To: Design
Subject: kick-off, palm-sized hexacopter toy drone

A large toy brand wants a small six-rotor drone for beginners aged 14 and up, flown indoors. It needs 200,000 a year. The brand reviews its suppliers every year, and returned toys count heavily, so the drone has to survive clumsy flying and simple repairs at home.

**Ratings printed on the pack**
- Flying mass 22 g
- Supply 3.7 V, 6.7 W in the hover
- Hovering time 0.09 h, a little over five minutes

**Use**
- With propellers turning, it must fit a 115 x 115 mm tray, 30 mm deep.
- Total lift must be at least 1.5 times the weight on a partly drained cell, so that a beginner can catch a falling aircraft.
- It must survive a 1.5 m fall onto a wooden floor.
- A blocked rotor must lose its power within half a second.
- The pilot must be able to tell front from rear in a dim room.
- The cell must not come out without a tool.
- The owner must be able to replace a broken propeller and see which one goes where. The pack already holds a removal lever, 1.2 mm thick.

**What it must work with**
- The brand's 2.4 GHz transmitter, at up to 15 m indoors.
- The brand's 5 V USB charging lead, which ends in a two-pin PicoBlade plug of 1.25 mm pitch. The lead has no charge control of its own.

**Our side**
We mould and assemble small plastic toys. Our moulds open straight, without side slides, and housings with walls under 0.9 mm don't fill reliably. Hand soldering is the slowest work on the line, so keep those joints few.

Please come back with a layout, the main pieces and a check against every point above.

The designer's answer:

**What the ratings ask of each rotor**

I estimate the aircraft at 26.5 g. Six small motors of 1.55 g make 9.3 g and the cell is 4.6 g. Mouldings, populated board and screws come to about 12.6 g. That is already over the 22 g rating, so I size the lift for 26.5 g.

Each rotor then carries 26.5 / 6 = 4.4 g in the hover. In flight the arms are lightly loaded. The fall, the press fits and the wiring decide most of the shapes.

**Six discs in the tray**

The shafts stand on a regular hexagon of 35 mm radius, so neighbours are also 35 mm apart. Propellers of 32 mm leave 3 mm between tips. The swept width is 70 + 32 = 102 mm and the length 60.6 + 32 = 93 mm.

Bare blades could injure an eye, so a hoop surrounds the six discs. It is 3 mm high and clears the tips by 1.5 mm. Two struts from each pod carry it, below the blades and beside the clips. It is moulded with the upper shell, so a broken hoop means a new shell. It adds 1.4 g and brings the aircraft to 107 x 98 mm.

With the hoop, the full 115 mm would allow a 37.5 mm radius and 34.5 mm propellers. Ideal hover power falls with diameter, so that would save about 7 %. It would also add 2.5 mm to each of six arms, about 0.4 g in all. Mass is the target I am already missing, so I stay at 35 mm.

Neighbouring rotors turn in opposite senses, three each way, so their reaction torques cancel in the hover. Speed changes give climb, roll, pitch and yaw.

**Direct drive with brushed motors**

Each motor is a coreless brushed type, 6 x 14 mm, turning its propeller directly. Brushless motors would need 18 leads instead of 12, and six three-phase drives instead of six single transistors. Gears would add a wheel pair and a second shaft to every pod.

| Per rotor | Speed | Torque | Lift |
|---|---|---|---|
| Hover | 28,500 rpm | 0.13 mN m | 4.4 g |
| Full throttle, 3.7 V | 43,000 rpm | 0.3 mN m | 10 g |
| Stall | 0 | 1.1 mN m | none |

These are estimates to be tested. They agree with each other: 43,000 x √(4.4 / 10) = 28,500 rpm. The motor's two bronze sleeves carry the shaft, and the thrust is only 0.1 N.

**The circuit board is the frame**

A small central board in a moulded frame would need two wires to each of six lights, which adds 24 soldered joints. I run the board out along the arms instead. It is 0.8 mm FR4 with two copper layers, and carries each motor's transistor and light where they are needed. The hand-soldered wires are then twelve motor leads, two cell leads and the aerial. Switch and socket are surface-mount types.

The board alone could carry the lift. Full thrust on the longest arm gives 0.1 N x 40 mm = 4 N mm. Even a section of only 5.5 x 0.8 mm would see about 7 MPa. It could not hold the motors or protect its parts in a fall, so a shell clamps it from each side and turns each arm into a closed box.

**Two shells from straight-opening moulds**

Both shells are injection moulded in ABS, which is tough enough for knocks and springy enough for clips. The main walls and those round the screws are 0.93 mm, just above what we can fill; short spots such as the sprue's dimple are thinner. They part at the board, so neither needs a slide. Vents, leg slots and clip windows are formed where steel shuts on steel at 3 degrees or more.

Clips alone would let the cell out without a tool, and they have 0.25 mm of play. Screws alone would leave the pods' outer ends free. I use both:
- Six loops on the lower shell hook about 0.25 mm over barbs on the upper one.
- Six 1.2 x 4 mm screws, 9.1 mm inboard of the shafts, clamp the board. They pass 0.93 mm of shell and 0.8 mm of board, which leaves 4 - 0.93 - 0.8 = 2.27 mm in the upper shell.

**Holding a 6 mm can**

Each motor drops through a 6.3 mm ring in the board into four hollow legs. Eight ribs grip the can on 5.93 to 5.98 mm. I estimate 20 N to press it in. The same friction at 3 mm radius resists 60 mN m, far above the 1.1 mN m stall torque.

A ledge supports the motor at 3 mm above the floor. The upper shell's lip sits 0.25 mm above its top, so the motor stays trapped even if the grip relaxes.

**The cell under the board**

With the motors standing through the board, its underside is 12 mm above the floor, and the cell uses that height. It is a 180 mAh lithium polymer pouch, 7.5 mm thick, in a box that clears the floor by 0.4 mm. Above the board it would need a canopy at least 8.4 mm high, against 7.2 mm now, and would leave the space below empty.

The gap over the pouch is 12 - 8.83 = 3.17 mm. A 4 mm foam pad fills it, squeezed by a fifth. Slots in the box's sides, rear and floor let air reach the cell.

**Current, switch and blocked rotors**

Full throttle takes 6 x 0.65 = 3.9 A, within the cell's 4.5 A. Six stalled motors would draw 6 x 3.7 / 1.7 = 13 A. The controller therefore reads the return current through a shunt and scales all six motors back at 4.5 A. Excess current lasting 0.3 s means a blocked rotor, and it stops all six.

The slide switch is rated 0.3 A, so it feeds only the electronics' regulator. With it off, resistors hold the motor transistors shut. The charger is on the board because the lead has none.

**Wires, aerial and lights**

Motor leads leave the bottom cap, climb a groove in the inboard leg, pass a keyway in the board's ring and are soldered from above with a slack bow. None crosses a moving joint. A quarter-wave wire aerial lies under the canopy. A light shines through a notch at each pod's tip; I would fit two red ones in front and four blue behind.

**Propellers that can be changed**

The propellers are PA6, moulded eight at a time. Three flats in the bore grip the 0.8 mm shaft on 0.75 mm. About 1.8 mm between collar and blades admits the lever. The hoop's underside is 1.4 mm above the collar, so the lever slides in level between two struts. A pip under each clockwise blade matches a pip under the arms that take it.

**Assembly and repair**

1. Solder switch, socket, aerial and cell leads; stick on the pad and the cell.
2. Lower this group into the lower shell, past the loops.
3. Press in the motors one at a time and solder their leads.
4. Snap on the upper shell and drive the screws from below.
5. Press on the propellers.

To reach a motor, take off the propellers, remove the screws and spring the clips. The cell lies under the board, so all six motors must also be drawn, or their leads unsoldered, before the board lifts out.

**Check against the brief**

| Target | Verdict |
|---|---|
| 115 x 115 x 30 mm | Met: 107 x 98 x 23.2 mm with the guard |
| 22 g | Missed: about 26.5 g, partly from the 0.93 mm walls and the 1.4 g guard. I see no cheap way to shed 4.5 g, so I ask the brand: may the pack state the mass as built, with its hover power and time? |
| 3.7 V | Met: one lithium polymer cell, 3.7 V nominal |
| 6.7 W hover | Missed by estimate: 1.8 A would carry 25 g, so 26.5 g takes 1.8 x (26.5 / 25)^1.5 = 1.96 A, and 3.7 V x 1.96 A = 7.3 W; to be tested |
| 0.09 h | Missed by estimate: 0.18 Ah x 0.9 / 1.96 A = 0.083 h; to be tested |
| Lift 1.5 times weight | To be tested: about 1.9 on a sagging cell |
| 1.5 m fall | To be tested |
| Blocked rotor, 0.5 s | To be tested: set to 0.3 s |
| Front and rear in dim light | To be tested |
| Cell needs a tool | Met: six screws |
| Propeller change | Lever gap met as drawn: 1.8 mm under the blades and, tighter, 1.4 mm under the hoop, for a 1.2 mm lever; to be tested: whether moulded hoops lie true enough to keep that 0.2 mm, whether owners see the 0.2 mm pips, and the pull-off force, 10 to 30 N estimated |
| 15 m range | To be tested |
| Charging lead | Plug met by the matching socket; charging to be tested |
| No side slides | Met by the shape of both shells |
| Walls of 0.9 mm | Main walls and those round the screws met at 0.93 mm; 0.6 mm there would fall 0.3 mm short. Short dimples are thinner |
| 200,000 a year, few hand joints | To be tested: 15 hand-soldered wires each, 3 million joints a year |

Weak spots, of which I accept the first and the last:
- The clip posts strain by an estimated 1.5 % at their roots, which suits assembly and rare repairs, not daily opening.
- The hoop guards the blades only from the side. From above and below they can still injure an eye, so the leaflet warns pilots to keep the aircraft away from faces. That doesn't remove the hazard, which stays open: I ask the brand whether a warning is enough or the discs need a grille above and below. How hard the hoop can be pushed before it meets a blade is to be tested.
- Current limiting depends on firmware. If that hangs, a blocked motor heats at up to 3.7² / 1.7 = 8 W, so a hardware watchdog resets the controller within 0.1 s (at worst 0.3 + 0.1 = 0.4 s after the block), and the resistors then shut the transistors.
- With 0.4 mm under the box, a soft carpet will touch the belly.

I won't release the design without the brand's agreement to print the mass, hover power and time as built, and without settling whether the discs need grilles.

design.py (build123d, millimetres) builds the pieces and their assembly, and ends with product, the parts list, where each made piece names the folder of its shop programs. Its other words: bodies: what moves as one, the first standing still; joins: how the copies of a body hold; joints: a tree, each at 0 in the pose drawn; holds_by: the pair that keeps a setting, or hand, or load; stops: copies that meet at the end of a range; cables: drawn only; order: each copy with the way it comes from, and how far; show: about six seconds of the product at work; yearly: how many are made in a year; spec: the ratings, loads, sizes and flows of such a product; drives: what moves each axis; balances: it walks, flies, swims or balances.

FILE: design.py
"""Nano hexacopter: a frame board between two moulded shells, six coreless motors and one cell. The nose points to -y."""

import functools
import math

from build123d import *


# ---- Rotors, on a regular hexagon: place on it, heading of the arm, arm's length and half width at its root
HEXAGON_R = 35
LEFT_ARMS = [(-60, -65, 25, 3.55), (0, 17, 31, 3.55), (60, 72, 40, 3.75)]
ARMS = LEFT_ARMS + [(180 - place, 180 - heading, length, root) for place, heading, length, root in LEFT_ARMS[::-1]]
ROTORS = ["front left", "left", "rear left", "rear right", "right", "front right"]
SPINS = [1, -1, 1, -1, 1, -1]  # 1: anticlockwise from above
BLADE_ANGLES = [26, 103, 133, 30, 80, 144]

# ---- Frame board
BOARD_Z, BOARD_T = 12, 0.8
RIM_Z = BOARD_Z + BOARD_T
RING_D = 6.3  # guides the 6 mm can
KEYWAY_W, KEYWAY_R = 1.4, 4.2  # in each ring: passes the motor's leads and clocks them over their groove
TAB_TIP, TAB_HALF, TAB_ROOT, TAB_ROOT_HALF = 5.8, 1.4, 4.6, 2.7
BITES, BITE_D, BITE_PITCH = 6, 0.5, 0.9  # half holes, where the board is broken out of its panel
BITTEN_ARMS = [(0, 1, -14), (2, -1, -15), (3, 1, -15), (5, -1, -14)]  # arm, its side, place along it

# ---- Both shells
WALL, DRAFT = 0.93, 1  # a thinner wall of ABS would not fill
SHUT_OFF = 3  # degrees, round openings where one half of the mould slides shut on the other
SLOPING_WALL = 1.0  # the same wall, measured level across the pods' sides
BOSS_WALL = WALL  # round the screws
ARM_HALF, ARM_END = 2.9, 7  # half width at the pod; how far short of the shaft the arm ends
HUB_W, HUB_L, HUB_Y = 15, 15, -4.5  # where the six arms meet, inside the canopy
CROTCHES = [(12, -11, 2), (10, -4, 1), (5, -12, 1), (5, 3, 1)]  # x, y and radius of the corners between the arms
BLEND_R = 1.5  # arms into the body
NOTCH_X, NOTCH_Y, NOTCH_W, NOTCH_MOUTH, NOTCH_L, NOTCH_TURN = 7.55, 12.3, 1.6, 3.4, 5, 4  # blunts the corner between tail and rear arm
TAIL_Y = 20.5  # end of the board
# Body sections: y, half width at the rim, half width and height of the crease, height of the crown, bulge of the flank
BODY = [
    (-19.9, 0.8, 0.3, 0.25, 0.3, 0.05),
    (-19.3, 2.1, 0.7, 0.95, 1.05, 0.15),
    (-18.3, 3.4, 1.2, 1.75, 1.95, 0.25),
    (-16.5, 5.1, 1.9, 2.9, 3.2, 0.35),
    (-14.5, 6.4, 2.4, 4.1, 4.5, 0.4),
    (-12, 7.5, 2.7, 5.3, 5.7, 0.4),
    (-8, 8.5, 2.9, 6.3, 6.65, 0.25),
    (-3, 9.1, 2.9, 6.85, 7.1, 0.1),
    (3, 9.0, 2.9, 6.95, 7.2, 0.1),
    (9, 7.9, 2.9, 6.45, 6.75, 0.15),
    (14, 6.6, 2.9, 5.55, 5.9, 0.3),
    (19, 5.6, 2.9, 4.55, 4.9, 0.4),
    (22, 5.2, 2.9, 4.45, 4.8, 0.35),
]
# Arms: height at the centre, radius of their camber, lean of their sides, shoulder radius
UPPER_ARMS, LOWER_ARMS = (3.3, 330, 27, 2.3), (3.0, 700, 12, 1.9)
BELLY = 0.85  # the belly's depth as a share of the canopy's height
SCREW_U = -9.1  # along the arm from the shaft

# ---- Upper shell. Pod sections: height, radius, length and half width of the tail
UPPER_POD = [(0, 5.4, 9.2, 3.1), (1.5, 5.2, 8.6, 2.85), (3, 4.75, 8.0, 2.55), (4.5, 4.05, 7.4, 2.2)]
DECK_H, DECK_SLOPE, DECK_EDGE_R = 3.9, 4, 0.5
COLLAR_D, COLLAR_H, COLLAR_EDGE_R, COLLAR_HOLE_D = 8.2, 5.4, 0.8, 4.2
SEAT_D, END_PLAY = 6.2, 0.25  # round the can's top, and between it and the collar's lip
BOSS_D, BOSS_H = 3.0, 3.7
PILOT_D, PILOT_DEPTH = 0.95, 2.6  # for a 1.2 mm self-tapping screw
BARB_R, BARB_W, BARB_H = 5.85, 2.8, 0.6
TAIL_RAKE = 12  # the open tail overhangs the board
DIMPLES = [(3.1, -16.5, 1.85), (11.7, -8.0, 2.8), (11.3, 9.6, 2.6)]  # x, y, height of the floor
DIMPLE_D = 0.8
RELIEF_W, RELIEF_L, RELIEF_Y, RELIEF_H = 18, 7, 5, 1.1  # cores out the joint of canopy and rear arms
# Guard: a hoop round the six discs, on two struts from each pod; heights from the board's top
GUARD_R, GUARD_T, GUARD_BOTTOM, GUARD_TOP = 17.5, 1.1, 6.8, 9.8
STRUT_TURN, STRUT_REACH = 55, 27  # from the arm's heading, clear of the clip's posts; cut off at the hoop
STRUT_START, STRUT_FOOT, STRUT_ROOT_H = 4.0, 5.6, 2.0  # from inside the pod's wall to just outside its rim
STRUT_SINK, STRUT_RISE = 0.6, 0.8  # below and above the hoop's lower edge

# ---- Lower shell. Bowl sections: depth, radius, length and half width of the tail
LOWER_POD = [(0, 5.4, 9.2, 3.1), (1.5, 5.25, 8.8, 2.95), (3, 4.9, 7.6, 2.5), (4.2, 4.45, 5.6, 1.9)]
LEG_SPAN, LEG_W, LEG_TOP_Z, LEG_Z, LEG_DRAFT, LEG_EDGE_R = 9.9, 3.35, 10.5, 1.3, 0.5, 0.5
STUD_D = 2.0
WELL_D, WELL_CHAMFER = 6.1, 0.4  # the motor's well at its ledge, and the funnel at its mouth
GRIP_D, GRIP_W, GRIP_TOP_Z, GRIP_LEAD_IN = 5.93, 2.3, 5.9, 1.7  # eight ribs beside the legs' grooves grip the 6 mm can by 0.04, with 0.5 deg of draft
# A clip springs 0.25 mm with 1.5 N, which strains its bar by 0.4 % and its posts' roots by 1.5 %
LOOP_R, LOOP_T, LOOP_TOP_Z, LOOP_CORNER_R, LOOP_RAMP_W, LOOP_RAMP_H = 5.5, 1.1, 15.2, 0.6, 0.45, 0.7
POST_ANGLE, POST_W = 34, 1.2
ROOT_Z, ROOT_R = 10, 0.4  # the bowl is cored out behind each post, down to this rounded root
KNEE_Z, HEEL_Z = 10.6, 8.7
CLIP_PLAY = 0.25  # between barb and bar
WINDOW_TOP_Z, WINDOW_CORNER_R = RIM_Z + BARB_H + CLIP_PLAY, 0.3
LIGHT_U, LIGHT_NOTCH_W, LIGHT_NOTCH_H = 4.6, 2.9, 1.3
BOX_W, BOX_L, BOX_Y, BOX_Z, BOX_CORNER_R, BOX_EDGE_R = 20.4, 28.2, -1.9, 0.4, 1.6, 1.3
GATE_DIMPLE_D, GATE_DIMPLE_H = 1.3, 0.4  # where the sprue is cut back, under the box
VENTS, VENT_PITCH, VENT_W, VENT_TOP_Z = 6, 3.7, 1.35, 6.8
VENT_REACH, REAR_VENTS, REAR_VENT_REACH = 4.5, 4, 1.7  # the vents in the floor and the rear wall
HEAD_Z, HEAD_BORE_D, CLEAR_D, BOSS_TAPER = BOARD_Z - WALL, 2.6, 1.5, 25  # screw seats
SWITCH_NOTCH_W, SWITCH_NOTCH_L, SWITCH_NOTCH_H, SWITCH_NOTCH_LEAN = 8.8, 6, 1.75, 27  # opens the stern round the switch
PIP_D, PIP_H, ARM_PIP_U = 1.0, 0.2, -13  # a pip under each clockwise blade, and one under the arm that takes it

# ---- Propeller. Blade sections: radius, chord in plan, pitch angle, thickness
PROP_MATERIAL = "PA6"
PROP_Z, STEM_D, HUB_D, HUB_H, DOME_H, BLADE_H, BLADE_LAND = 17.7, 2.9, 3.2, 5.5, 1.5, 3.25, 0.3
BLADE = [(0.7, 2.3, 25, 0.8), (3, 3.1, 24, 0.75), (6, 4.2, 21, 0.7), (9, 4.6, 17, 0.65), (12, 4.2, 14, 0.6), (14.3, 3.1, 12, 0.55), (15.5, 1.8, 11, 0.45), (16, 0.6, 11, 0.35)]  # thick enough to fill
BORE_D, BORE_DEPTH, BORE_LEAD_IN = 0.9, 3.9, 0.15
FLATS_MOUTH_D, FLATS_LAND_D, FLATS_LAND_L, FLATS_RAMP_L = 0.81, 0.75, 1.8, 0.3  # three flats in the bore guide the 0.8 mm motor shaft, and their lands hold it with 10 to 30 N

# ---- Coreless motor, 6 x 14, measured from the underside of its end cap
MOTOR_Z, MOTOR_D, MOTOR_L, CAN_T, CAP_H = 3.0, 6, 14, 0.25, 0.6
SHAFT_D, SHAFT_L, SHAFT_PLAY = 0.8, 18.6, 0.03
TUBE_D, TUBE_Z, BUSH_D, BUSH_L = 2.0, 4.2, 1.6, 1.3
MAGNET_D, MAGNET_L = 4.1, 8
WINDING_D, WINDING_T, WINDING_Z, WINDING_L, SPIDER_T = 5.1, 0.3, 3.3, 9.7, 0.8
COMMUTATOR_D, COMMUTATOR_Z, BRUSH_T, BRUSH_Z, SPIGOT_H = 1.4, 1.4, 0.15, 2.0, 0.6
CELL_VOLTS, CELL_AMPS, MOTOR_AMPS = 3.7, 4.5, 0.65
OUTLET_L, OUTLET_W, OUTLET_H, LEAD_D = 1.6, 1.1, 0.55, 0.5

# ---- Cell, pad, switch, socket and screws
CELL_W, CELL_L, CELL_T, TAPE_L, TAPE_T = 17, 25, 7.5, 2, 4.5  # a 751723 pouch and its protection circuit
CELL_Z = BOX_Z + WALL
PAD_W, PAD_L, PAD_T, PAD_Y, PAD_CORNER_R = 14, 22, 4, BOX_Y - TAPE_L / 2, 1  # covers the pouch between its two leads
SWITCH_Y, SWITCH_W, SWITCH_L, SWITCH_H = TAIL_Y - 2.1, 6.7, 2.6, 1.4  # PCM12 pattern
KNOB_W, KNOB_L, KNOB_H, SWITCH_TRAVEL = 1.3, 1.5, 0.8, 1.5
SOCKET_Y, SOCKET_W, SOCKET_L, SOCKET_H, SOCKET_PITCH = TAIL_Y - 2.05, 4.25, 4.2, 3.4, 1.25  # Molex PicoBlade 53261-0271, its mouth flush with the tail
EARS_W, EARS_L, EARS_H, EARS_Y, SOLDER_TABS_W, SOLDER_TAB_L, SOLDER_TAB_T = 7.25, 2.8, 2.0, 0.3, 7.65, 2.2, 0.25
PLUG_PLAY = 0.25  # round the socket and its plug, under the canopy
SCREW_D, SCREW_L, SCREW_HEAD_D, SCREW_HEAD_H = 1.2, 4, 2.3, 1.0
MOTOR_PAD_U, MOTOR_PAD_V = -6.3, 1.0
CELL_PAD_X, CELL_PAD_Y, CELL_LEAD_D = 7.8, -10.3, 1.0
AERIAL_AT, AERIAL_D, AERIAL_H, AERIAL_RUN = (-4.2, 11.5), 0.6, 3.2, 24

# Each pod's own frame: z on the shaft, x pointing out along the arm
PODS = [Location((HEXAGON_R * math.cos(math.radians(place)), HEXAGON_R * math.sin(math.radians(place)), 0), (0, 0, heading)) for place, heading, _, _ in ARMS]
ON_BOARD = Location((0, 0, RIM_Z))
UNDER_BOARD = Location((0, 0, BOARD_Z), (0, 180, 0))
STANDING = (Align.CENTER, Align.CENTER, Align.MIN)
HANGING = (Align.CENTER, Align.CENTER, Align.MAX)


def lean(height, angle):
    """How far a face with that draft leans over that height."""
    return height * math.tan(math.radians(angle))


def arms_plan(inset, end):
    """The six arms from above."""
    with BuildSketch() as plan:
        for pod, (_, _, length, root) in zip(PODS, ARMS):
            flare = (root - ARM_HALF) / (length - ARM_END)
            tip = ARM_HALF + flare * (end - ARM_END)
            with Locations(pod):
                Polygon((-end, inset - tip), (-end, tip - inset), (-length, root - inset), (-length, inset - root), align=None)
        with Locations((0, HUB_Y)):
            Rectangle(HUB_W, HUB_L)
        for x, y, radius in CROTCHES:
            for side in (1, -1):
                fillet(plan.vertices().sort_by_distance((side * x, y, 0))[0], radius + inset)
    return plan.sketch


def arms(form, inset=0.0, end=ARM_END):
    """The arms of one shell, standing on z = 0; with an inset, the room inside them."""
    height, camber, slope, shoulder = form
    with BuildPart() as star:
        extrude(arms_plan(inset / math.cos(math.radians(slope)), end), height + 0.3 - inset)
        draft(star.faces().filter_by(Plane.XY, reverse=True), Plane.XY, slope)
        with Locations((0, 0, height - camber)):
            Sphere(camber - inset, rotation=(90, 0, 0), mode=Mode.INTERSECT)
        tips = [(pod * Pos(-end, 0, height / 2)).position for pod in PODS]
        top = star.faces().filter_by(GeomType.SPHERE)[0]
        fillet([edge for edge in top.edges() if min((edge @ 0.5 - tip).length for tip in tips) > 1.5], shoulder - inset)
    return star.part


def body(share, inset=0.0):
    """Canopy or belly, standing on z = 0; with an inset, the room inside it."""
    with BuildPart() as hull:
        for k, (y, rim, crease, crease_h, crown_h, bulge) in enumerate(BODY):
            before, after = BODY[max(k - 1, 0)], BODY[min(k + 1, len(BODY) - 1)]
            flare, climb = ((after[i] - before[i]) / (after[0] - before[0]) for i in (1, 4))
            drop = inset * math.hypot(1, climb * share)
            flank = math.atan2(rim - crease, crease_h * share)
            rim -= inset * math.hypot(1 / math.cos(flank), flare)
            crease -= inset * math.tan((math.pi / 2 - flank) / 2)
            crease_h, crown_h = crease_h * share - drop, crown_h * share - drop
            if inset and crease_h < 0.2:
                continue  # the tip of the nose is solid
            with BuildSketch(Plane.XZ.offset(-y)):
                with BuildLine():
                    SagittaArc((rim, 0), (crease, crease_h), -bulge * share * (1 - drop / (crown_h + drop)))
                    ThreePointArc((crease, crease_h), (0, crown_h), (-crease, crease_h))
                    SagittaArc((-crease, crease_h), (-rim, 0), -bulge * share * (1 - drop / (crown_h + drop)))
                    Line((-rim, 0), (rim, 0))
                make_face()
        loft()
    return hull.part


@functools.cache
def fuselage(form, share):
    """Body and arms, blended into one."""
    with BuildPart() as whole:
        add(arms(form))
        add(body(share))
        fillet([edge for edge in whole.edges(Select.NEW) if (edge @ 0.5).Z > 0.05], BLEND_R)
        with BuildSketch() as notches:
            for side in (1, -1):
                with Locations((side * NOTCH_X, NOTCH_Y)):
                    Polygon((-NOTCH_W / 2, 0), (NOTCH_W / 2, 0), (NOTCH_MOUTH / 2, NOTCH_L), (-NOTCH_MOUTH / 2, NOTCH_L), rotation=-side * NOTCH_TURN, align=None)
            fillet(notches.vertices().sort_by(Axis.Y)[:4], 0.55 * NOTCH_W)
        extrude(amount=form[0], dir=(0, 0, 1), taper=-3 * DRAFT, mode=Mode.SUBTRACT)
    return whole.part


def teardrop(radius, tail, half):
    """A pod from above: round the shaft, drawn out toward the arm."""
    turn = math.atan2(half, -tail) - math.acos(radius / math.hypot(tail, half))
    x, y = radius * math.cos(turn), radius * math.sin(turn)
    with BuildSketch() as drop:
        with BuildLine():
            Polyline((x, y), (-tail, half), (-tail, -half), (x, -y))
            ThreePointArc((x, -y), (radius, 0), (x, y))
        make_face()
    return drop.sketch


def pod_loft(rows, inset=0.0, longest=99.0, rake=0.5):
    """A pod's half, standing on z = 0; with an inset, the room inside it, whose end is raked."""
    with BuildPart() as pod:
        for height, radius, tail, half in rows:
            with BuildSketch(Plane.XY.offset(height)):
                add(teardrop(radius - inset, min(tail - inset, longest - rake * height), half - 0.8 * inset))
        loft()
    return pod.part


DECK = Plane(origin=(0, 0, DECK_H), z_dir=Vector(0, 0, 1).rotate(Axis.Y, -DECK_SLOPE))
TAIL_CUT = Plane(origin=(0, TAIL_Y, RIM_Z), x_dir=(1, 0, 0), z_dir=Vector(0, 1, 0).rotate(Axis.X, -TAIL_RAKE))
STERN = Plane(origin=(0, TAIL_Y, BOARD_Z), x_dir=(1, 0, 0), z_dir=Vector(0, 1, 0).rotate(Axis.X, -2 * DRAFT))
TAIL_BLOCK = (14, 14, 6)  # trims the tail and passes between the rear arms


def screw_dome():
    with BuildPart() as dome:
        with BuildSketch():
            Circle(BOSS_D / 2)
        extrude(amount=BOSS_H, taper=DRAFT)
        fillet(dome.edges().sort_by(Axis.Z)[-1], 0.4 * BOSS_D)
    return dome.part


def upper_pod():
    """Pod, collar, barb and the dome over the screw."""
    with BuildPart() as pod:
        add(pod_loft(UPPER_POD))
        split(bisect_by=DECK, keep=Keep.BOTTOM)
        fillet(pod.faces().sort_by(Axis.Z)[-1].edges(), DECK_EDGE_R)
        with BuildSketch(Plane.XY.offset(COLLAR_H)):
            Circle(COLLAR_D / 2 - 0.1)
        extrude(amount=-COLLAR_H / 2, taper=-2 * DRAFT)
        fillet(pod.faces().sort_by(Axis.Z)[-1].edges(), COLLAR_EDGE_R)
        with BuildSketch():
            with Locations((TAB_ROOT, 0)):
                Rectangle(BARB_R, BARB_W, align=(Align.MIN, Align.CENTER))
            Circle(BARB_R, mode=Mode.INTERSECT)
        extrude(amount=BARB_H, taper=2 * DRAFT)
        with Locations((SCREW_U, 0, 0)):
            add(screw_dome())
    return pod.part


def upper_pod_room():
    """Round the can, up to the lip that traps the motor, and the screw's pilot hole."""
    with BuildPart() as room:
        add(pod_loft(UPPER_POD, SLOPING_WALL, -SCREW_U - SCREW_D / 2 - BOSS_WALL))
        split(bisect_by=DECK.offset(-WALL), keep=Keep.BOTTOM)
        lip = MOTOR_Z + MOTOR_L + END_PLAY - RIM_Z
        with BuildSketch(Plane.XY.offset(lip)):
            Circle(SEAT_D / 2)
        extrude(amount=-lip / 2, taper=-DRAFT)
        with BuildSketch(Plane.XY.offset(COLLAR_H)):
            Circle(COLLAR_HOLE_D / 2)
        extrude(amount=-COLLAR_H / 2, taper=-DRAFT)
        with Locations((SCREW_U, 0, 0)):
            Cylinder(PILOT_D / 2, PILOT_DEPTH, align=STANDING)
    return room.part


def guard_plan(radius):
    """The outline round six discs of that radius, from above."""
    reach = 1 + radius / (HEXAGON_R * math.cos(math.radians(30)))
    with BuildSketch() as plan:
        Polygon(*[(reach * pod.position.X, reach * pod.position.Y) for pod in PODS], align=None)
        fillet(plan.vertices(), radius)
    return plan.sketch


def guard_strut():
    """A rib along x, from the pod's wall up to the hoop and beyond it, below the blades."""
    low, high = GUARD_BOTTOM - STRUT_SINK, GUARD_BOTTOM + STRUT_RISE
    with BuildPart() as strut:
        with BuildSketch(Plane.XZ):
            Polygon((STRUT_START, 0), (STRUT_FOOT, 0), (GUARD_R, low), (STRUT_REACH, low), (STRUT_REACH, high), (GUARD_R, high), (STRUT_START, STRUT_ROOT_H), align=None)
        extrude(amount=GUARD_T, both=True)
        with BuildSketch():
            Rectangle(3 * STRUT_REACH, GUARD_T)
        extrude(amount=GUARD_TOP, taper=LEG_DRAFT, mode=Mode.INTERSECT)
    return strut.part


def guard():
    """Hoop and struts, standing on z = 0; the last step trims both to the hoop's outside."""
    with BuildPart() as hoop:
        with BuildSketch(Plane.XY.offset(GUARD_BOTTOM)):
            add(guard_plan(GUARD_R + 2 * GUARD_T))
        extrude(amount=GUARD_TOP)
        with BuildSketch(Plane.XY.offset(GUARD_BOTTOM)):
            add(guard_plan(GUARD_R))
        extrude(amount=GUARD_TOP, taper=-LEG_DRAFT, mode=Mode.SUBTRACT)
        with Locations(*[pod * Location((0, 0, 0), (0, 0, turn)) for pod in PODS for turn in (STRUT_TURN, -STRUT_TURN)]):
            add(guard_strut())
        with BuildSketch():
            add(guard_plan(GUARD_R + GUARD_T))
        extrude(amount=GUARD_TOP, taper=LEG_DRAFT, mode=Mode.INTERSECT)
    return hoop.part


@functools.cache
def upper_skin():
    """The upper shell's outside, as a solid."""
    with BuildPart() as skin:
        with Locations(ON_BOARD):
            add(fuselage(UPPER_ARMS, 1))
        with Locations(TAIL_CUT):
            Box(*TAIL_BLOCK, align=STANDING, mode=Mode.SUBTRACT)
        with Locations(*[ON_BOARD * pod for pod in PODS]):
            add(upper_pod())
        with Locations(ON_BOARD):
            add(guard())
        with Locations(*[(side * x, y, RIM_Z + floor) for x, y, floor in DIMPLES for side in (1, -1)]):
            Cone(DIMPLE_D / 2.5, DIMPLE_D, 3 * DIMPLE_D, align=STANDING, mode=Mode.SUBTRACT)
    return skin.part


@functools.cache
def upper_room():
    """All that is hollow under the upper shell, with room for socket and plug; a bulkhead at each arm's end takes the screw."""
    with BuildPart() as room:
        with Locations(ON_BOARD):
            add(arms(UPPER_ARMS, WALL, SCREW_D / 2 + BOSS_WALL - SCREW_U))
            add(body(1, WALL))
        with BuildSketch(Plane.XY.offset(RIM_Z)):
            with Locations((0, RELIEF_Y)):
                Rectangle(RELIEF_W, RELIEF_L)
        extrude(amount=RELIEF_H, taper=20 * DRAFT)
        for width, height in ((SOCKET_W, SOCKET_H), (EARS_W, EARS_H)):
            with BuildSketch(Plane.XY.offset(RIM_Z + height + PLUG_PLAY)):
                with Locations((0, SOCKET_Y - SOCKET_L / 2)):
                    Rectangle(width + 2 * PLUG_PLAY, 2 * SOCKET_L, align=(Align.CENTER, Align.MIN))
            extrude(amount=-height - PLUG_PLAY, taper=-2 * DRAFT)
        with Locations(*[ON_BOARD * pod for pod in PODS]):
            add(upper_pod_room())
    return room.part


def make_upper_shell():
    with BuildPart() as shell:
        add(upper_skin())
        add(upper_room(), mode=Mode.SUBTRACT)
    return shell.part


def legs(inset, bottom):
    """The four legs and the cross that joins them; with an inset, the grooves inside them."""
    with BuildPart() as foot:
        for turn in (0, 90):
            with BuildSketch(Plane.XY.offset(LEG_TOP_Z)):
                SlotOverall(LEG_SPAN - 2 * inset, LEG_W - 2 * inset, rotation=turn)
            extrude(amount=bottom - LEG_TOP_Z, taper=LEG_DRAFT)
    return foot.part


def lower_pod():
    """Bowl, legs and the stud that it stands on."""
    with BuildPart() as pod:
        add(legs(0, LEG_Z))
        fillet(pod.faces().sort_by(Axis.Z)[0].edges(), LEG_EDGE_R)
        with BuildSketch(Plane.XY.offset(LEG_Z)):
            Circle(STUD_D / 2)
        extrude(amount=-LEG_Z, taper=2 * DRAFT)
        fillet(pod.faces().sort_by(Axis.Z)[0].edges(), LEG_EDGE_R)
        with Locations(Location((0, 0, BOARD_Z), (180, 0, 0))):
            add(pod_loft(LOWER_POD))
    return pod.part


def motor_well():
    """A cone from the ledge up to a funnel; ribs stand on it on both sides of each leg's groove."""
    floor = BOARD_Z - LOWER_POD[-1][0] + WALL
    throat = floor - WELL_CHAMFER
    ledge_r, throat_r = WELL_D / 2, WELL_D / 2 + lean(throat - MOTOR_Z, SHUT_OFF)
    with BuildPart() as ribs:
        with BuildSketch(Plane.XZ):
            Polygon((GRIP_D / 2, MOTOR_Z), (LEG_SPAN / 2, MOTOR_Z), (LEG_SPAN / 2, GRIP_TOP_Z + GRIP_LEAD_IN), (throat_r, GRIP_TOP_Z + GRIP_LEAD_IN),
                    (GRIP_D / 2 + lean(GRIP_TOP_Z - MOTOR_Z, LEG_DRAFT), GRIP_TOP_Z), align=None)
        revolve(axis=Axis.Z)
        with BuildSketch():
            Rectangle(2 * LEG_SPAN, GRIP_W)
            Rectangle(GRIP_W, 2 * LEG_SPAN)
        extrude(amount=floor, taper=LEG_DRAFT, mode=Mode.INTERSECT)
    with BuildPart() as well:
        with BuildSketch(Plane.XZ):
            Polygon((0, MOTOR_Z), (ledge_r, MOTOR_Z), (throat_r, throat), (throat_r + WELL_CHAMFER, floor), (0, floor), align=None)
        revolve(axis=Axis.Z)
        add(ribs.part, mode=Mode.SUBTRACT)
        with BuildSketch(Plane.XY.offset(floor)):  # the funnel of the groove that takes the leads
            with Locations((-LEG_SPAN / 4, 0)):
                SlotOverall(LEG_SPAN / 2 - 2 * (WALL - WELL_CHAMFER), LEG_W - 2 * (WALL - WELL_CHAMFER))
        extrude(amount=-3 * WELL_CHAMFER, taper=30)
    return well.part


def light_notch():
    """The notch in the bowl's rim through which the light shines."""
    with BuildPart() as notch:
        with BuildSketch(Plane.XY.offset(BOARD_Z)):
            Rectangle(TAB_TIP, LIGHT_NOTCH_W, align=(Align.MIN, Align.CENTER))
        extrude(amount=-LIGHT_NOTCH_H, taper=SHUT_OFF)
    return notch.part


def along_posts(section):
    """A section drawn round one of a clip's posts, run out along that post's radius and mirrored for the other."""
    with BuildPart() as pair:
        extrude(Plane.YZ.rotated((0, 0, POST_ANGLE)) * section, amount=2 * LOOP_R, dir=Vector(1, 0, 0).rotate(Axis.Z, POST_ANGLE))
        split(bisect_by=Plane.XZ, keep=Keep.BOTTOM)
        mirror(about=Plane.XZ)
    return pair.part


def loop_window():
    """The opening between a clip's posts."""
    side = [(-POST_W / 2 - lean(z - BOARD_Z, SHUT_OFF), z) for z in (LEG_Z, WINDOW_TOP_Z)]
    with BuildSketch() as window:
        Polygon((-2 * LOOP_R, LEG_Z), *side, (-2 * LOOP_R, WINDOW_TOP_Z), align=None)
        fillet(window.vertices().sort_by_distance(side[-1])[0], WINDOW_CORNER_R)
    return along_posts(window.sketch)


def loop_frame():
    """A clip's posts and bar, run out from the shaft; they are widest at the rim."""
    side = [(POST_W / 2 - lean(BOARD_Z - HEEL_Z, SHUT_OFF), HEEL_Z), (POST_W / 2, BOARD_Z), (POST_W / 2 - lean(LOOP_TOP_Z - BOARD_Z, DRAFT), LOOP_TOP_Z)]
    with BuildSketch() as outline:
        Polygon((-2 * LOOP_R, HEEL_Z), *side, (-2 * LOOP_R, LOOP_TOP_Z), align=None)
        fillet(outline.vertices().sort_by_distance(side[-1])[0], LOOP_CORNER_R)
    with BuildPart() as frame:
        add(along_posts(outline.sketch))
        add(loop_window(), mode=Mode.SUBTRACT)
    return frame.part


def loop_inside(z):
    """The radius of a clip's inner face at that height."""
    return LOOP_R + lean(z - BOARD_Z, SHUT_OFF)


def loop():
    """The clip: two springy posts and a bar that hooks over the upper shell's barb."""
    outer, buried, ramp_z = LOOP_R + LOOP_T, LOWER_POD[-1][1], LOOP_TOP_Z - LOOP_RAMP_H
    top, root, knee = outer - lean(LOOP_TOP_Z - BOARD_Z, LEG_DRAFT), (loop_inside(ROOT_Z), ROOT_Z), (loop_inside(KNEE_Z) + WALL, KNEE_Z)
    with BuildPart() as clip:
        with BuildSketch(Plane.XZ) as profile:
            with BuildLine():
                Polyline((buried, HEEL_Z), (buried, ROOT_Z), root, (loop_inside(ramp_z), ramp_z), (loop_inside(ramp_z) + LOOP_RAMP_W, LOOP_TOP_Z), (top, LOOP_TOP_Z), (outer, BOARD_Z), knee)
                TangentArc(knee, (buried, HEEL_Z), tangent=Vector(knee) - Vector(outer, BOARD_Z))
            make_face()
            fillet(profile.vertices().sort_by_distance(root)[0], ROOT_R)
        revolve(axis=Axis.Z)
        add(loop_frame(), mode=Mode.INTERSECT)
    return clip.part


def lower_pod_room():
    """The bowl's hollow round the screw's boss, the motor's well, the grooves in the legs, the notch for the light and the pockets that free the clip's posts."""
    with BuildPart() as pockets:
        with Locations((0, 0, ROOT_Z)):
            Cylinder(LOOP_R + LOOP_T / 4, BOARD_Z - ROOT_Z, align=STANDING)
        add(loop_frame(), mode=Mode.INTERSECT)
    with BuildPart() as room:
        with Locations(Location((0, 0, BOARD_Z), (180, 0, 0))):
            add(pod_loft(LOWER_POD, SLOPING_WALL, -SCREW_U - HEAD_BORE_D / 2, rake=0.8))
        with BuildSketch(Plane.XY.offset(BOARD_Z)):
            with Locations((SCREW_U, 0)):
                Circle(HEAD_BORE_D / 2 + BOSS_WALL)
        extrude(amount=-LOWER_POD[-1][0], taper=-BOSS_TAPER, mode=Mode.SUBTRACT)
        split(bisect_by=Plane.XY.offset(BOARD_Z - LOWER_POD[-1][0] + WALL), keep=Keep.TOP)
        add(legs(WALL, LEG_Z + WALL))
        add(motor_well())
        add(light_notch())
        add(pockets.part)
    return room.part


def pip():
    """A low dome on z = 0, with a short root under it."""
    radius = (PIP_D**2 / 4 + PIP_H**2) / (2 * PIP_H)
    with BuildPart() as dome:
        with Locations((0, 0, PIP_H - radius)):
            Sphere(radius, rotation=(90, 0, 0))
        split(bisect_by=Plane.XY.offset(-PIP_H), keep=Keep.TOP)
    return dome.part


def battery_box(inset):
    """The belly box; with an inset, the room for the cell."""
    with BuildPart() as box:
        with BuildSketch(Plane.XY.offset(BOARD_Z)):
            with Locations((0, BOX_Y)):
                RectangleRounded(BOX_W - 2 * inset, BOX_L - 2 * inset, BOX_CORNER_R - inset)
        extrude(amount=BOX_Z + inset - BOARD_Z, taper=DRAFT)
        fillet(box.faces().sort_by(Axis.Z)[0].edges(), BOX_EDGE_R - inset)
    return box.part


def vents():
    """The slots round the box's lower edge."""
    with BuildPart() as slots:
        with BuildSketch(Plane.XY.offset(VENT_TOP_Z)):
            with Locations((0, BOX_Y)):
                with GridLocations(BOX_W, VENT_PITCH, 2, VENTS):
                    Rectangle(2 * VENT_REACH, VENT_W)
            with Locations((0, BOX_Y + BOX_L / 2)):
                with GridLocations(VENT_PITCH, 0, REAR_VENTS, 1):
                    Rectangle(VENT_W, 2 * REAR_VENT_REACH)
        extrude(amount=-VENT_TOP_Z, taper=-SHUT_OFF)
    return slots.part


@functools.cache
def lower_skin():
    """The lower shell's outside, as a solid, with its vents, screw seats and pips."""
    height, camber = LOWER_ARMS[:2]
    pips = [(pod * Pos(ARM_PIP_U, 0)).position for pod, spin in zip(PODS, SPINS) if spin < 0]
    with BuildPart() as skin:
        with Locations(UNDER_BOARD):
            add(fuselage(LOWER_ARMS, BELLY))
        with Locations(STERN):
            Box(*TAIL_BLOCK, align=STANDING, mode=Mode.SUBTRACT)
        add(battery_box(0))
        with Locations(*PODS):
            add(lower_pod())
        with Locations(*[Location((at.X, at.Y, BOARD_Z - height + at.length**2 / (2 * camber)), (180, 0, 0)) for at in pips]):
            add(pip())
        add(vents(), mode=Mode.SUBTRACT)
        with BuildSketch(Plane.XY.offset(HEAD_Z)):
            with Locations(*[pod * Pos(SCREW_U, 0) for pod in PODS]):
                Circle(HEAD_BORE_D / 2)
        extrude(amount=-HEAD_Z / 3, taper=-DRAFT, mode=Mode.SUBTRACT)
        with Locations(*[pod * Pos(SCREW_U, 0, HEAD_Z) for pod in PODS]):
            Cylinder(CLEAR_D / 2, BOARD_Z - HEAD_Z, align=STANDING, mode=Mode.SUBTRACT)
    return skin.part


@functools.cache
def lower_room():
    """All that is hollow in the lower shell."""
    with BuildPart() as switch_notch:
        with BuildSketch(Plane.XY.offset(BOARD_Z)):
            with Locations((0, SWITCH_Y + SWITCH_L / 4)):
                Rectangle(SWITCH_NOTCH_W, SWITCH_NOTCH_L)
        extrude(amount=-SWITCH_NOTCH_H, taper=SWITCH_NOTCH_LEAN)
    with BuildPart() as room:
        with Locations(UNDER_BOARD):
            add(arms(LOWER_ARMS, WALL, HEAD_BORE_D / 2 + BOSS_WALL - SCREW_U))
            add(body(BELLY, WALL))
        with Locations(STERN.offset(-WALL)):
            Box(*TAIL_BLOCK, align=STANDING, mode=Mode.SUBTRACT)
        add(battery_box(WALL))
        with Locations(*PODS):
            add(lower_pod_room())
        add(switch_notch.part)
    return room.part


def make_lower_shell():
    with BuildPart() as shell:
        add(lower_skin())
        add(lower_room(), mode=Mode.SUBTRACT)
        with Locations(*PODS):
            add(loop())
        with Locations((0, BOX_Y, BOX_Z)):
            Cone(GATE_DIMPLE_D / 2, 0, GATE_DIMPLE_H, align=STANDING, mode=Mode.SUBTRACT)
    return shell.part


def tab():
    """The board's tip under each clip, rounded like the bar that it passes."""
    with BuildSketch() as tip:
        with BuildLine():
            corner = math.sqrt(TAB_TIP**2 - TAB_HALF**2)
            Polyline((corner, TAB_HALF), (TAB_ROOT, TAB_ROOT_HALF), (TAB_ROOT, -TAB_ROOT_HALF), (corner, -TAB_HALF))
            ThreePointArc((corner, -TAB_HALF), (TAB_TIP, 0), (corner, TAB_HALF))
        make_face()
    return tip.sketch


def board_outline():
    """Flush with the shells, with a keyed ring for each motor, a tab for each light and a hole for each screw."""
    with BuildSketch() as outline:
        add(fuselage(UPPER_ARMS, 1).faces().sort_by(Axis.Z)[0])
        with Locations((0, TAIL_Y)):
            Rectangle(HUB_W, HUB_L, align=(Align.CENTER, Align.MIN), mode=Mode.SUBTRACT)
        with Locations(*PODS):
            add(teardrop(*UPPER_POD[0][1:]))
            add(tab())
            Circle(RING_D / 2, mode=Mode.SUBTRACT)
            with Locations((-KEYWAY_R / 2, 0)):
                SlotOverall(KEYWAY_R, KEYWAY_W, mode=Mode.SUBTRACT)
            with Locations((SCREW_U, 0)):
                Circle(CLEAR_D / 2, mode=Mode.SUBTRACT)
        for arm, side, middle in BITTEN_ARMS:
            length, root = ARMS[arm][2:]
            places = [middle + (k - (BITES - 1) / 2) * BITE_PITCH for k in range(BITES)]
            with Locations(*[PODS[arm] * Pos(u, side * (ARM_HALF + (root - ARM_HALF) * (-u - ARM_END) / (length - ARM_END))) for u in places]):
                Circle(BITE_D / 2, mode=Mode.SUBTRACT)
    return outline.sketch


def make_frame_board():
    with BuildPart() as board:
        extrude(board_outline(), amount=BOARD_T, dir=(0, 0, 1))
    return board.part


def blade(spin):
    """One blade along +x: flat below and cambered above, its leading edge high."""
    with BuildPart() as wing:
        for radius, chord, pitch, thickness in BLADE:
            rise, low = spin * chord / 2 * math.tan(math.radians(pitch)), BLADE_H - BLADE_LAND / 2
            with BuildSketch(Plane.YZ.offset(radius)):
                with BuildLine():
                    left, right = (-chord / 2, low - rise + BLADE_LAND), (chord / 2, low + rise + BLADE_LAND)
                    Polyline(left, (-chord / 2, low - rise), (chord / 2, low + rise), right)
                    Spline(right, (0, low + thickness), left)
                make_face()
        loft()
    return wing.part


def propeller(spin):
    with BuildPart() as bore:
        land = BORE_DEPTH - FLATS_LAND_L
        for height, across in ((0, FLATS_MOUTH_D), (land - FLATS_RAMP_L, FLATS_MOUTH_D), (land, FLATS_LAND_D), (BORE_DEPTH, FLATS_LAND_D)):
            with BuildSketch(Plane.XY.offset(height)):
                RegularPolygon(across / 2, 3, major_radius=False)
        loft(ruled=True)
        Cylinder(BORE_D / 2, BORE_DEPTH, align=STANDING, mode=Mode.INTERSECT)
    with BuildPart() as prop:
        with BuildSketch(Plane.XZ):
            with BuildLine():
                waist = BLADE_H - 0.8
                neck = waist - 3 * (HUB_D - STEM_D)
                dome = EllipticalCenterArc((0, HUB_H - DOME_H), HUB_D / 2, DOME_H, start_angle=0, arc_size=90)
                Polyline(dome @ 1, (0, BORE_D / 2 + BORE_LEAD_IN), (BORE_D / 2 + BORE_LEAD_IN, 0), (STEM_D / 2 - lean(neck, DRAFT), 0), (STEM_D / 2, neck), (HUB_D / 2, waist), dome @ 0)
            make_face()
        revolve(axis=Axis.Z)
        with PolarLocations(0, 2):
            add(blade(spin))
            if spin < 0:
                radius, _, pitch, _ = BLADE[1]
                with Locations(Location((radius, 0, BLADE_H - BLADE_LAND / 2), (180 - pitch, 0, 0))):
                    add(pip())
        add(bore.part, mode=Mode.SUBTRACT)
    return prop.part


def make_anticlockwise_propeller():
    return propeller(1)


def make_clockwise_propeller():
    return propeller(-1)


def make_motor_can():
    """The drawn steel can, with the tube that carries magnet and bearings."""
    with BuildPart() as can:
        with Locations((0, 0, CAP_H)):
            Cylinder(MOTOR_D / 2, MOTOR_L - CAP_H, align=STANDING)
            fillet(can.edges().sort_by(Axis.Z)[-1], 1.2 * CAN_T)
            Cylinder(MOTOR_D / 2 - CAN_T, MOTOR_L - CAP_H - CAN_T, align=STANDING, mode=Mode.SUBTRACT)
        with Locations((0, 0, TUBE_Z)):
            Cylinder(TUBE_D / 2, MOTOR_L - TUBE_Z, align=STANDING)
            Cylinder(BUSH_D / 2, MOTOR_L - TUBE_Z, align=STANDING, mode=Mode.SUBTRACT)
    return can.part


def sleeve(outer, inner, length):
    with BuildPart() as ring:
        with BuildSketch():
            Circle(outer / 2)
            Circle(inner / 2, mode=Mode.SUBTRACT)
        extrude(amount=length)
    return ring.part


def make_motor_magnet():
    return sleeve(MAGNET_D, TUBE_D, MAGNET_L)


def make_motor_bearing():
    return sleeve(BUSH_D, SHAFT_D + SHAFT_PLAY, BUSH_L)


def end_cap(spin):
    """The cap with its two brushes, which trail on the commutator, and the outlet of the leads."""
    with BuildPart() as cap:
        Cylinder(MOTOR_D / 2 - 0.1, CAP_H, align=STANDING)
        chamfer(cap.edges().sort_by(Axis.Z)[0], CAP_H / 2)
        with Locations((0, 0, CAP_H)):
            Cylinder(MOTOR_D / 2 - CAN_T, SPIGOT_H, align=STANDING)
            Cylinder(COMMUTATOR_D / 2, SPIGOT_H, align=STANDING, mode=Mode.SUBTRACT)
        with PolarLocations(0, 2):
            with Locations((-spin * (COMMUTATOR_D / 2 + BRUSH_T / 2 + 0.01), MAGNET_D / 2, CAP_H)):
                Cylinder(2 * BRUSH_T, BRUSH_Z, align=STANDING)
                with Locations((0, 0, BRUSH_Z - CAP_H)):
                    Box(BRUSH_T, MAGNET_D / 2 + COMMUTATOR_D / 2, 2 * BRUSH_T, align=(Align.CENTER, Align.MAX, Align.MIN))
        Box(OUTLET_L, OUTLET_W, OUTLET_H, align=HANGING)
    return cap.part


def make_motor_end_cap():
    return end_cap(-1)


def make_reverse_motor_end_cap():
    return end_cap(1)


def make_motor_armature():
    """Shaft, commutator and the self-supporting cup winding."""
    with BuildPart() as armature:
        with Locations((0, 0, WINDING_Z)):
            Cylinder(WINDING_D / 2, WINDING_L, align=STANDING)
        with Locations((0, 0, WINDING_Z + SPIDER_T)):
            Cylinder(WINDING_D / 2 - WINDING_T, WINDING_L, align=STANDING, mode=Mode.SUBTRACT)
        with Locations((0, 0, COMMUTATOR_Z)):
            Cylinder(COMMUTATOR_D / 2, WINDING_Z - COMMUTATOR_Z, align=STANDING)
        with Locations((0, 0, CAP_H)):
            Cylinder(SHAFT_D / 2, SHAFT_L - CAP_H, align=STANDING)
        chamfer(armature.edges().sort_by(Axis.Z)[-1], SHAFT_D / 8)
    return armature.part


def make_cell():
    """The pouch, with the protection circuit taped to its rear end."""
    with BuildPart() as cell:
        with Locations((0, -TAPE_L / 2, 0)):
            Box(CELL_W, CELL_L - TAPE_L, CELL_T, align=STANDING)
        fillet(cell.edges(), 1)
        with Locations((0, CELL_L / 2, 1)):
            Box(CELL_W - 2, TAPE_L, TAPE_T, align=(Align.CENTER, Align.MAX, Align.MIN))
    return cell.part


def make_cell_pad():
    with BuildPart() as pad:
        with BuildSketch():
            RectangleRounded(PAD_W, PAD_L, PAD_CORNER_R)
        extrude(amount=PAD_T)
    return pad.part


def make_switch_body():
    """A side-operated slide switch; the slot is the slider's travel."""
    with BuildPart() as switch:
        Box(SWITCH_W, SWITCH_L, SWITCH_H, align=STANDING)
        with Locations((0, 0, SWITCH_H / 2)):
            Box(KNOB_W + 1 + SWITCH_TRAVEL, SWITCH_L / 2 + 0.1, KNOB_H + 0.1, mode=Mode.SUBTRACT)
            Box(KNOB_W + 0.1 + SWITCH_TRAVEL, SWITCH_L, KNOB_H + 0.1, align=(Align.CENTER, Align.MIN, Align.CENTER), mode=Mode.SUBTRACT)
    return switch.part


def make_switch_slider():
    with BuildPart() as slider:
        with Locations((0, 0, SWITCH_H / 2)):
            Box(KNOB_W + 1, SWITCH_L / 2, KNOB_H)
            Box(KNOB_W, SWITCH_L / 2 + KNOB_L, KNOB_H, align=(Align.CENTER, Align.MIN, Align.CENTER))
    return slider.part


def make_charging_socket():
    """A keyed two-pin header with a soldered ear on each side, its mouth to +y."""
    with BuildPart() as socket:
        Box(SOCKET_W, SOCKET_L, SOCKET_H, align=STANDING)
        with Locations((0, EARS_Y, 0)):
            Box(EARS_W, EARS_L, EARS_H, align=STANDING)
        Box(SOLDER_TABS_W, SOLDER_TAB_L, SOLDER_TAB_T, align=STANDING)
        with Locations((0, SOCKET_L / 2, SOCKET_H / 2)):
            Box(SOCKET_W - 1, SOCKET_L - 1, SOCKET_H - 1.2, align=(Align.CENTER, Align.MAX, Align.CENTER), mode=Mode.SUBTRACT)
        with Locations((0, SOCKET_L / 2, SOCKET_H)):
            Box(SOCKET_PITCH, SOCKET_L / 2, SOCKET_H / 2, align=(Align.CENTER, Align.MAX, Align.MAX), mode=Mode.SUBTRACT)
        with Locations((0, 0, SOCKET_H / 2)):
            with GridLocations(SOCKET_PITCH, 0, 2, 1):
                Box(0.3, SOCKET_L - 1.4, 0.6)
    return socket.part


def make_screw():
    with BuildPart() as screw:
        Cylinder(SCREW_HEAD_D / 2, SCREW_HEAD_H, align=STANDING)
        fillet(screw.edges().sort_by(Axis.Z)[-1], 0.45)
        Cylinder(SCREW_D / 2, SCREW_L, align=HANGING)
        chamfer(screw.edges().sort_by(Axis.Z)[0], 0.45)
        with Locations((0, 0, SCREW_HEAD_H)):
            for turn in (0, 90):
                Box(1.3, 0.3, 0.6, rotation=(0, 0, turn), align=HANGING, mode=Mode.SUBTRACT)
    return screw.part

if __name__ == "__main__":
    can, magnet, bearing, armature = make_motor_can(), make_motor_magnet(), make_motor_bearing(), make_motor_armature()
    cap, reverse_cap = make_motor_end_cap(), make_reverse_motor_end_cap()
    anticlockwise, clockwise, screw = make_anticlockwise_propeller(), make_clockwise_propeller(), make_screw()
    motors, reverse_motors = ([pod * Pos(0, 0, MOTOR_Z) for pod, spin in zip(PODS, SPINS) if spin == hand] for hand in (-1, 1))
    hubs = [Location(pod.position + (0, 0, PROP_Z), (0, 0, angle)) for pod, angle in zip(PODS, BLADE_ANGLES)]
    assembly = Compound(children=[
        Location((0, 0, 0)) * make_lower_shell(),  # Lower shell-1
        Location((0, 0, 0)) * make_upper_shell(),  # Upper shell-1
        Location((0, 0, BOARD_Z)) * make_frame_board(),  # Frame board-1
        *[motor * can for motor in motors],  # Motor can
        *[motor * Pos(0, 0, TUBE_Z) * magnet for motor in motors],  # Motor magnet
        *[motor * Pos(0, 0, z) * bearing for motor in motors for z in (TUBE_Z, MOTOR_L - BUSH_L)],  # Motor bearing
        *[motor * cap for motor in motors],  # Motor end cap
        *[motor * armature for motor in motors],  # Motor armature
        *[motor * can for motor in reverse_motors],  # Reverse motor can
        *[motor * Pos(0, 0, TUBE_Z) * magnet for motor in reverse_motors],  # Reverse motor magnet
        *[motor * Pos(0, 0, z) * bearing for motor in reverse_motors for z in (TUBE_Z, MOTOR_L - BUSH_L)],  # Reverse motor bearing
        *[motor * reverse_cap for motor in reverse_motors],  # Reverse motor end cap
        *[motor * armature for motor in reverse_motors],  # Reverse motor armature
        *[hub * anticlockwise for hub in hubs[0::2]],  # Anticlockwise propeller
        *[hub * clockwise for hub in hubs[1::2]],  # Clockwise propeller
        Location((0, BOX_Y, CELL_Z)) * make_cell(),  # Cell-1
        Location((0, PAD_Y, BOARD_Z - PAD_T)) * make_cell_pad(),  # Cell pad-1
        UNDER_BOARD * Pos(0, SWITCH_Y) * make_switch_body(),  # Switch body-1
        UNDER_BOARD * Pos(-SWITCH_TRAVEL / 2, SWITCH_Y) * make_switch_slider(),  # Switch slider-1
        ON_BOARD * Pos(0, SOCKET_Y) * make_charging_socket(),  # Charging socket-1
        *[pod * Location((SCREW_U, 0, HEAD_Z), (180, 0, 0)) * screw for pod in PODS],  # Screw
    ])

MOTOR = "coreless brushed motor 6 x 14 mm 3.7 V 0.65 A 1.7 ohm, 60000 rpm without load"
# Two part numbers, by spin: name, sense seen on the shaft, colours of the plus and the minus lead
HANDS = {-1: ("Motor", "clockwise", "red", "blue"), 1: ("Reverse motor", "anticlockwise", "white", "black")}
MOTOR_PARTS = {  # the armature is a copper winding on a steel shaft
    "can": ("steel", "nickel", 0.61), "magnet": ("NdFeB", "nickel", 0.6), "bearing": ("sintered bronze", "bronze", 0.015),
    "end cap": ("PA6", "black plastic", 0.04), "armature": ("steel", "copper", 0.27)}
SWITCH = "slide switch SPDT 6 V 0.3 A with detent, break before make, PCM12 pattern without pegs"
MOTORS = [(HANDS[spin][0], k // 2 + 1) for k, spin in enumerate(SPINS)]
CANS, ARMATURES = ([f"{motor} {part}-{n}" for motor, n in MOTORS] for part in ("can", "armature"))
PROPELLERS = [f"{HANDS[spin][1].capitalize()} propeller-{k // 2 + 1}" for k, spin in enumerate(SPINS)]
UP, DOWN = [0, 0, 1], [0, 0, -1]


def in_pod(pod, *point):
    return [round(v, 2) for v in (pod * Pos(*point)).position]


def along_pod(pod, *way):
    return [round(v, 2) for v in (pod * Pos(*way)).position - pod.position]


def motor_lead(pod, side, colour):
    """From the end cap, up the groove of the inboard leg and through the ring's keyway, and in a slack bow down into its hole."""
    v, groove = side * 0.54 * LEAD_D, MOTOR_D / 2 + 0.7 * LEAD_D
    low, bend = MOTOR_Z - OUTLET_H + LEAD_D / 2, 3 * LEAD_D
    return {"d": LEAD_D, "finish": f"{colour} plastic", "through": [
        ["airframe", in_pod(pod, -OUTLET_L / 2, v, low), along_pod(pod, -1, 0, 0)],
        ["airframe", in_pod(pod, bend - groove, v, low), along_pod(pod, -1, 0, 0)],
        ["airframe", in_pod(pod, -groove, v, low + bend), UP],
        ["airframe", in_pod(pod, -groove, v, RIM_Z + LEAD_D), UP],
        ["airframe", in_pod(pod, (MOTOR_PAD_U - groove) / 2, (v + side * MOTOR_PAD_V) / 2, RIM_Z + LEAD_D + bend), along_pod(pod, -1, side / 4, 0)],
        ["airframe", in_pod(pod, MOTOR_PAD_U, side * MOTOR_PAD_V, RIM_Z + LEAD_D), DOWN],
        ["airframe", in_pod(pod, MOTOR_PAD_U, side * MOTOR_PAD_V, RIM_Z), DOWN]]}


def cell_lead(side, colour):
    """From the protection circuit forward along the pad and up into its hole: 25 mm, so that the cell can lie beside the board."""
    y, z, bend = BOX_Y + (CELL_L - TAPE_L) / 2, CELL_Z + CELL_T + 0.6 * CELL_LEAD_D, 2.5 * CELL_LEAD_D
    return {"d": CELL_LEAD_D, "finish": f"{colour} plastic", "through": [
        ["airframe", [side * (CELL_W / 2 - 2), y, CELL_Z + 1 + TAPE_T], UP],
        ["airframe", [side * CELL_PAD_X, y - bend, z], [0, -1, 0]],
        ["airframe", [side * CELL_PAD_X, CELL_PAD_Y + bend, z], [0, -1, 0]],
        ["airframe", [side * CELL_PAD_X, CELL_PAD_Y, BOARD_Z], UP]]}


def aerial():
    """A quarter wave of wire, laid forward under the crown of the canopy."""
    (x, y), z, bend = AERIAL_AT, RIM_Z + AERIAL_H, 5 * AERIAL_D
    return {"d": AERIAL_D, "finish": "white plastic", "through": [
        ["airframe", [x, y, RIM_Z], UP],
        ["airframe", [x / 2, y - bend, z], [0, -1, 0]],
        ["airframe", [0, y - AERIAL_RUN, z], [0, -1, 0]]]}


product = {
    "name": "Nano hexacopter",
    "yearly": 200000,
    "pieces": {
        "Upper shell": {"folder": "upper_shell", "material": "ABS", "finish": "black plastic"},
        "Lower shell": {"folder": "lower_shell", "material": "ABS", "finish": "black plastic"},
        "Frame board": {"folder": "frame_board", "material": "FR4"},
        "Anticlockwise propeller": {"folder": "anticlockwise_propeller", "material": PROP_MATERIAL, "finish": "black plastic"},
        "Clockwise propeller": {"folder": "clockwise_propeller", "material": PROP_MATERIAL, "finish": "black plastic"},
        "Cell pad": {"folder": "cell_pad", "material": "foam", "finish": "black foam"},
        **{f"{motor} {part}": {"bought": f"{MOTOR}, {sense} with {plus} (+) and {minus} leads", "material": material, "finish": finish, "grams": grams}
           for motor, sense, plus, minus in HANDS.values() for part, (material, finish, grams) in MOTOR_PARTS.items()},
        "Cell": {"bought": "lithium polymer pouch cell 751723 3.7 V 180 mAh 25C with protection circuit 6 A, 25 mm long in all", "finish": "aluminium", "grams": 4.6},
        "Switch body": {"bought": SWITCH, "finish": "stainless steel", "grams": 0.06},
        "Switch slider": {"bought": SWITCH, "finish": "black plastic", "grams": 0.01},
        "Charging socket": {"bought": "charging socket Molex PicoBlade 53261-0271 2 pins 1.25 mm 1 A", "material": "PA6", "finish": "black plastic", "grams": 0.06},
        "Screw": {"bought": "TAPPING 1.2x4"},
    },
    "bodies": {"airframe": ["Lower shell-1"], **{f"{name} rotor": [armature, prop] for name, armature, prop in zip(ROTORS, ARMATURES, PROPELLERS)}, "slider": ["Switch slider-1"]},
    "joins": [
        ["Frame board-1", "Lower shell-1", "snap"],  # its tabs click past the loops, but it is the screws that clamp it between the shells
        ["Upper shell-1", "Lower shell-1", "snap"],
        ["Switch body-1", "Frame board-1", "solder"],
        ["Charging socket-1", "Frame board-1", "solder"],
        ["Cell pad-1", "Frame board-1", "glue"],  # soft polyurethane, self-adhesive on both faces; the box squeezes it by a fifth, with 2 N
        ["Cell-1", "Cell pad-1", "glue"],
        *[[can, "Lower shell-1", "press"] for can in CANS],
        *[[prop, armature, "press"] for prop, armature in zip(PROPELLERS, ARMATURES)],
    ],
    "joints": [
        *[{"name": name, "type": "hinge", "on": "airframe", "moves": f"{name} rotor", "at": in_pod(pod, 0, 0, MOTOR_Z + MOTOR_L), "axis": [0, 0, spin]} for name, pod, spin in zip(ROTORS, PODS, SPINS)],
        {"name": "power", "type": "slide", "on": "airframe", "moves": "slider", "at": [0, SWITCH_Y, BOARD_Z - SWITCH_H / 2], "axis": [-1, 0, 0], "range": [0, SWITCH_TRAVEL], "holds_by": ["Switch body-1", "Switch slider-1"]},
    ],
    "stops": [{"joint": "power", "at": end, "between": ["Switch slider-1", "Switch body-1"]} for end in (0, SWITCH_TRAVEL)],
    # Direct drive. At 3.7 V a propeller turns 43,000 rpm, takes 0.3 mN m and lifts 10 g; on a sagging cell six lift 1.9 times the weight.
    # It hovers at 28,500 rpm and 0.13 mN m. The peak is one motor's stall, at 2.2 A; the six together are held to the cell's 4.5 A.
    "drives": [{"joint": name, "by": [can, armature], "rated": 0.0003, "peak": 0.0011, "speed": 258000, "brake": False} for name, can, armature in zip(ROTORS, CANS, ARMATURES)],
    "balances": True,
    # Rails. VBAT: the cell, 3.7 V, 2.0 A in a hover and 3.9 A at full throttle (it gives 4.5 A), by its two leads to J1; it returns through shunt R21 (10 milliohms).
    #   +3V0: from VBAT through the switch and regulator U4, 40 mA, for controller U1, motion sensor U2 (I2C) and radio U3 (SPI, aerial at J3).
    #   VBUS: 5 V, 0.18 A from the USB lead at the socket J2 to charger U5, which feeds VBAT with the switch on or off. Off, the switch feeds U4 from VBUS.
    # Charging: in either position U1 reads U5's status, locks the motors, puts U2 and U3 to sleep and flashes the six lights once a second; when the cell is full they stop.
    # Motors 1 to 6: 0.65 A each from VBAT, by two leads to M1 to M6, switched by Q1 to Q6 (5.7 A) with flywheel diodes. No brakes, no encoders.
    # Current limit: U1 reads R21 each millisecond and scales all six duties back at 4.5 A, well before the cell's cut-out (6 A for 10 ms); a duty takes 0.15 s from
    #   nil to full. A blocked rotor draws 0.6 to 1.5 A more than its duty accounts for: after 0.3 s of that, 25 K in its winding, U1 stops all six.
    #   If U1 hangs, hardware watchdog U6 resets it within 0.1 s, and R1 to R6 shut the MOSFETs.
    # Lights: six LEDs of 6 to 7 mA on VBAT, switched by Q7. Stop: the switch takes the controller's supply away, and R1 to R6 shut all six MOSFETs.
    "cables": [
        cell_lead(1, "red"),
        cell_lead(-1, "black"),
        aerial(),
        *[motor_lead(pod, side, colour) for pod, spin in zip(PODS, SPINS) for side, colour in zip((-1, 1), HANDS[spin][2:])],
    ],
    "order": [
        {"group": "electrics", "steps": [
            {"put": ["Frame board-1"]},
            {"put": ["Charging socket-1"], "from": UP, "travel": 10},
            {"put": ["Switch body-1", "Switch slider-1"], "from": DOWN, "travel": 10},
            {"put": ["Cell pad-1"], "from": DOWN, "travel": 15},
            {"put": ["Cell-1"], "from": DOWN, "travel": 15}]},  # its leads are soldered first, while it lies beside the board
        {"put": ["Lower shell-1"]},
        {"put": ["@electrics"], "from": UP, "travel": 20},  # the six clips centre the board
        # One motor at a time, its leads in the ring's keyway, is pressed down to its ledge with 20 N; its leads are then soldered from above
        *[{"put": [f"{motor} can-{n}", f"{motor} magnet-{n}", f"{motor} bearing-{2 * n - 1}", f"{motor} bearing-{2 * n}", f"{motor} end cap-{n}", f"{motor} armature-{n}"],
           "from": UP, "travel": 20} for motor, n in MOTORS],
        {"put": ["Upper shell-1"], "from": UP, "travel": 15},
        {"put": [f"Screw-{k + 1}" for k in range(len(PODS))], "from": DOWN, "travel": 20},
        {"put": PROPELLERS, "from": UP, "travel": 10},
    ],
    "show": [
        {"move": {"power": SWITCH_TRAVEL}, "seconds": 0.6},
        {"light": True, "seconds": 0.4},
        {"move": {name: 720 for name in ROTORS}, "seconds": 1.5},
        {"move": {name: 3600 for name in ROTORS}, "seconds": 3.5, "steady": True},
    ],
    "spec": {"grams": 22, "volts": CELL_VOLTS, "watts": 6.7, "run_hours": 0.09},
}
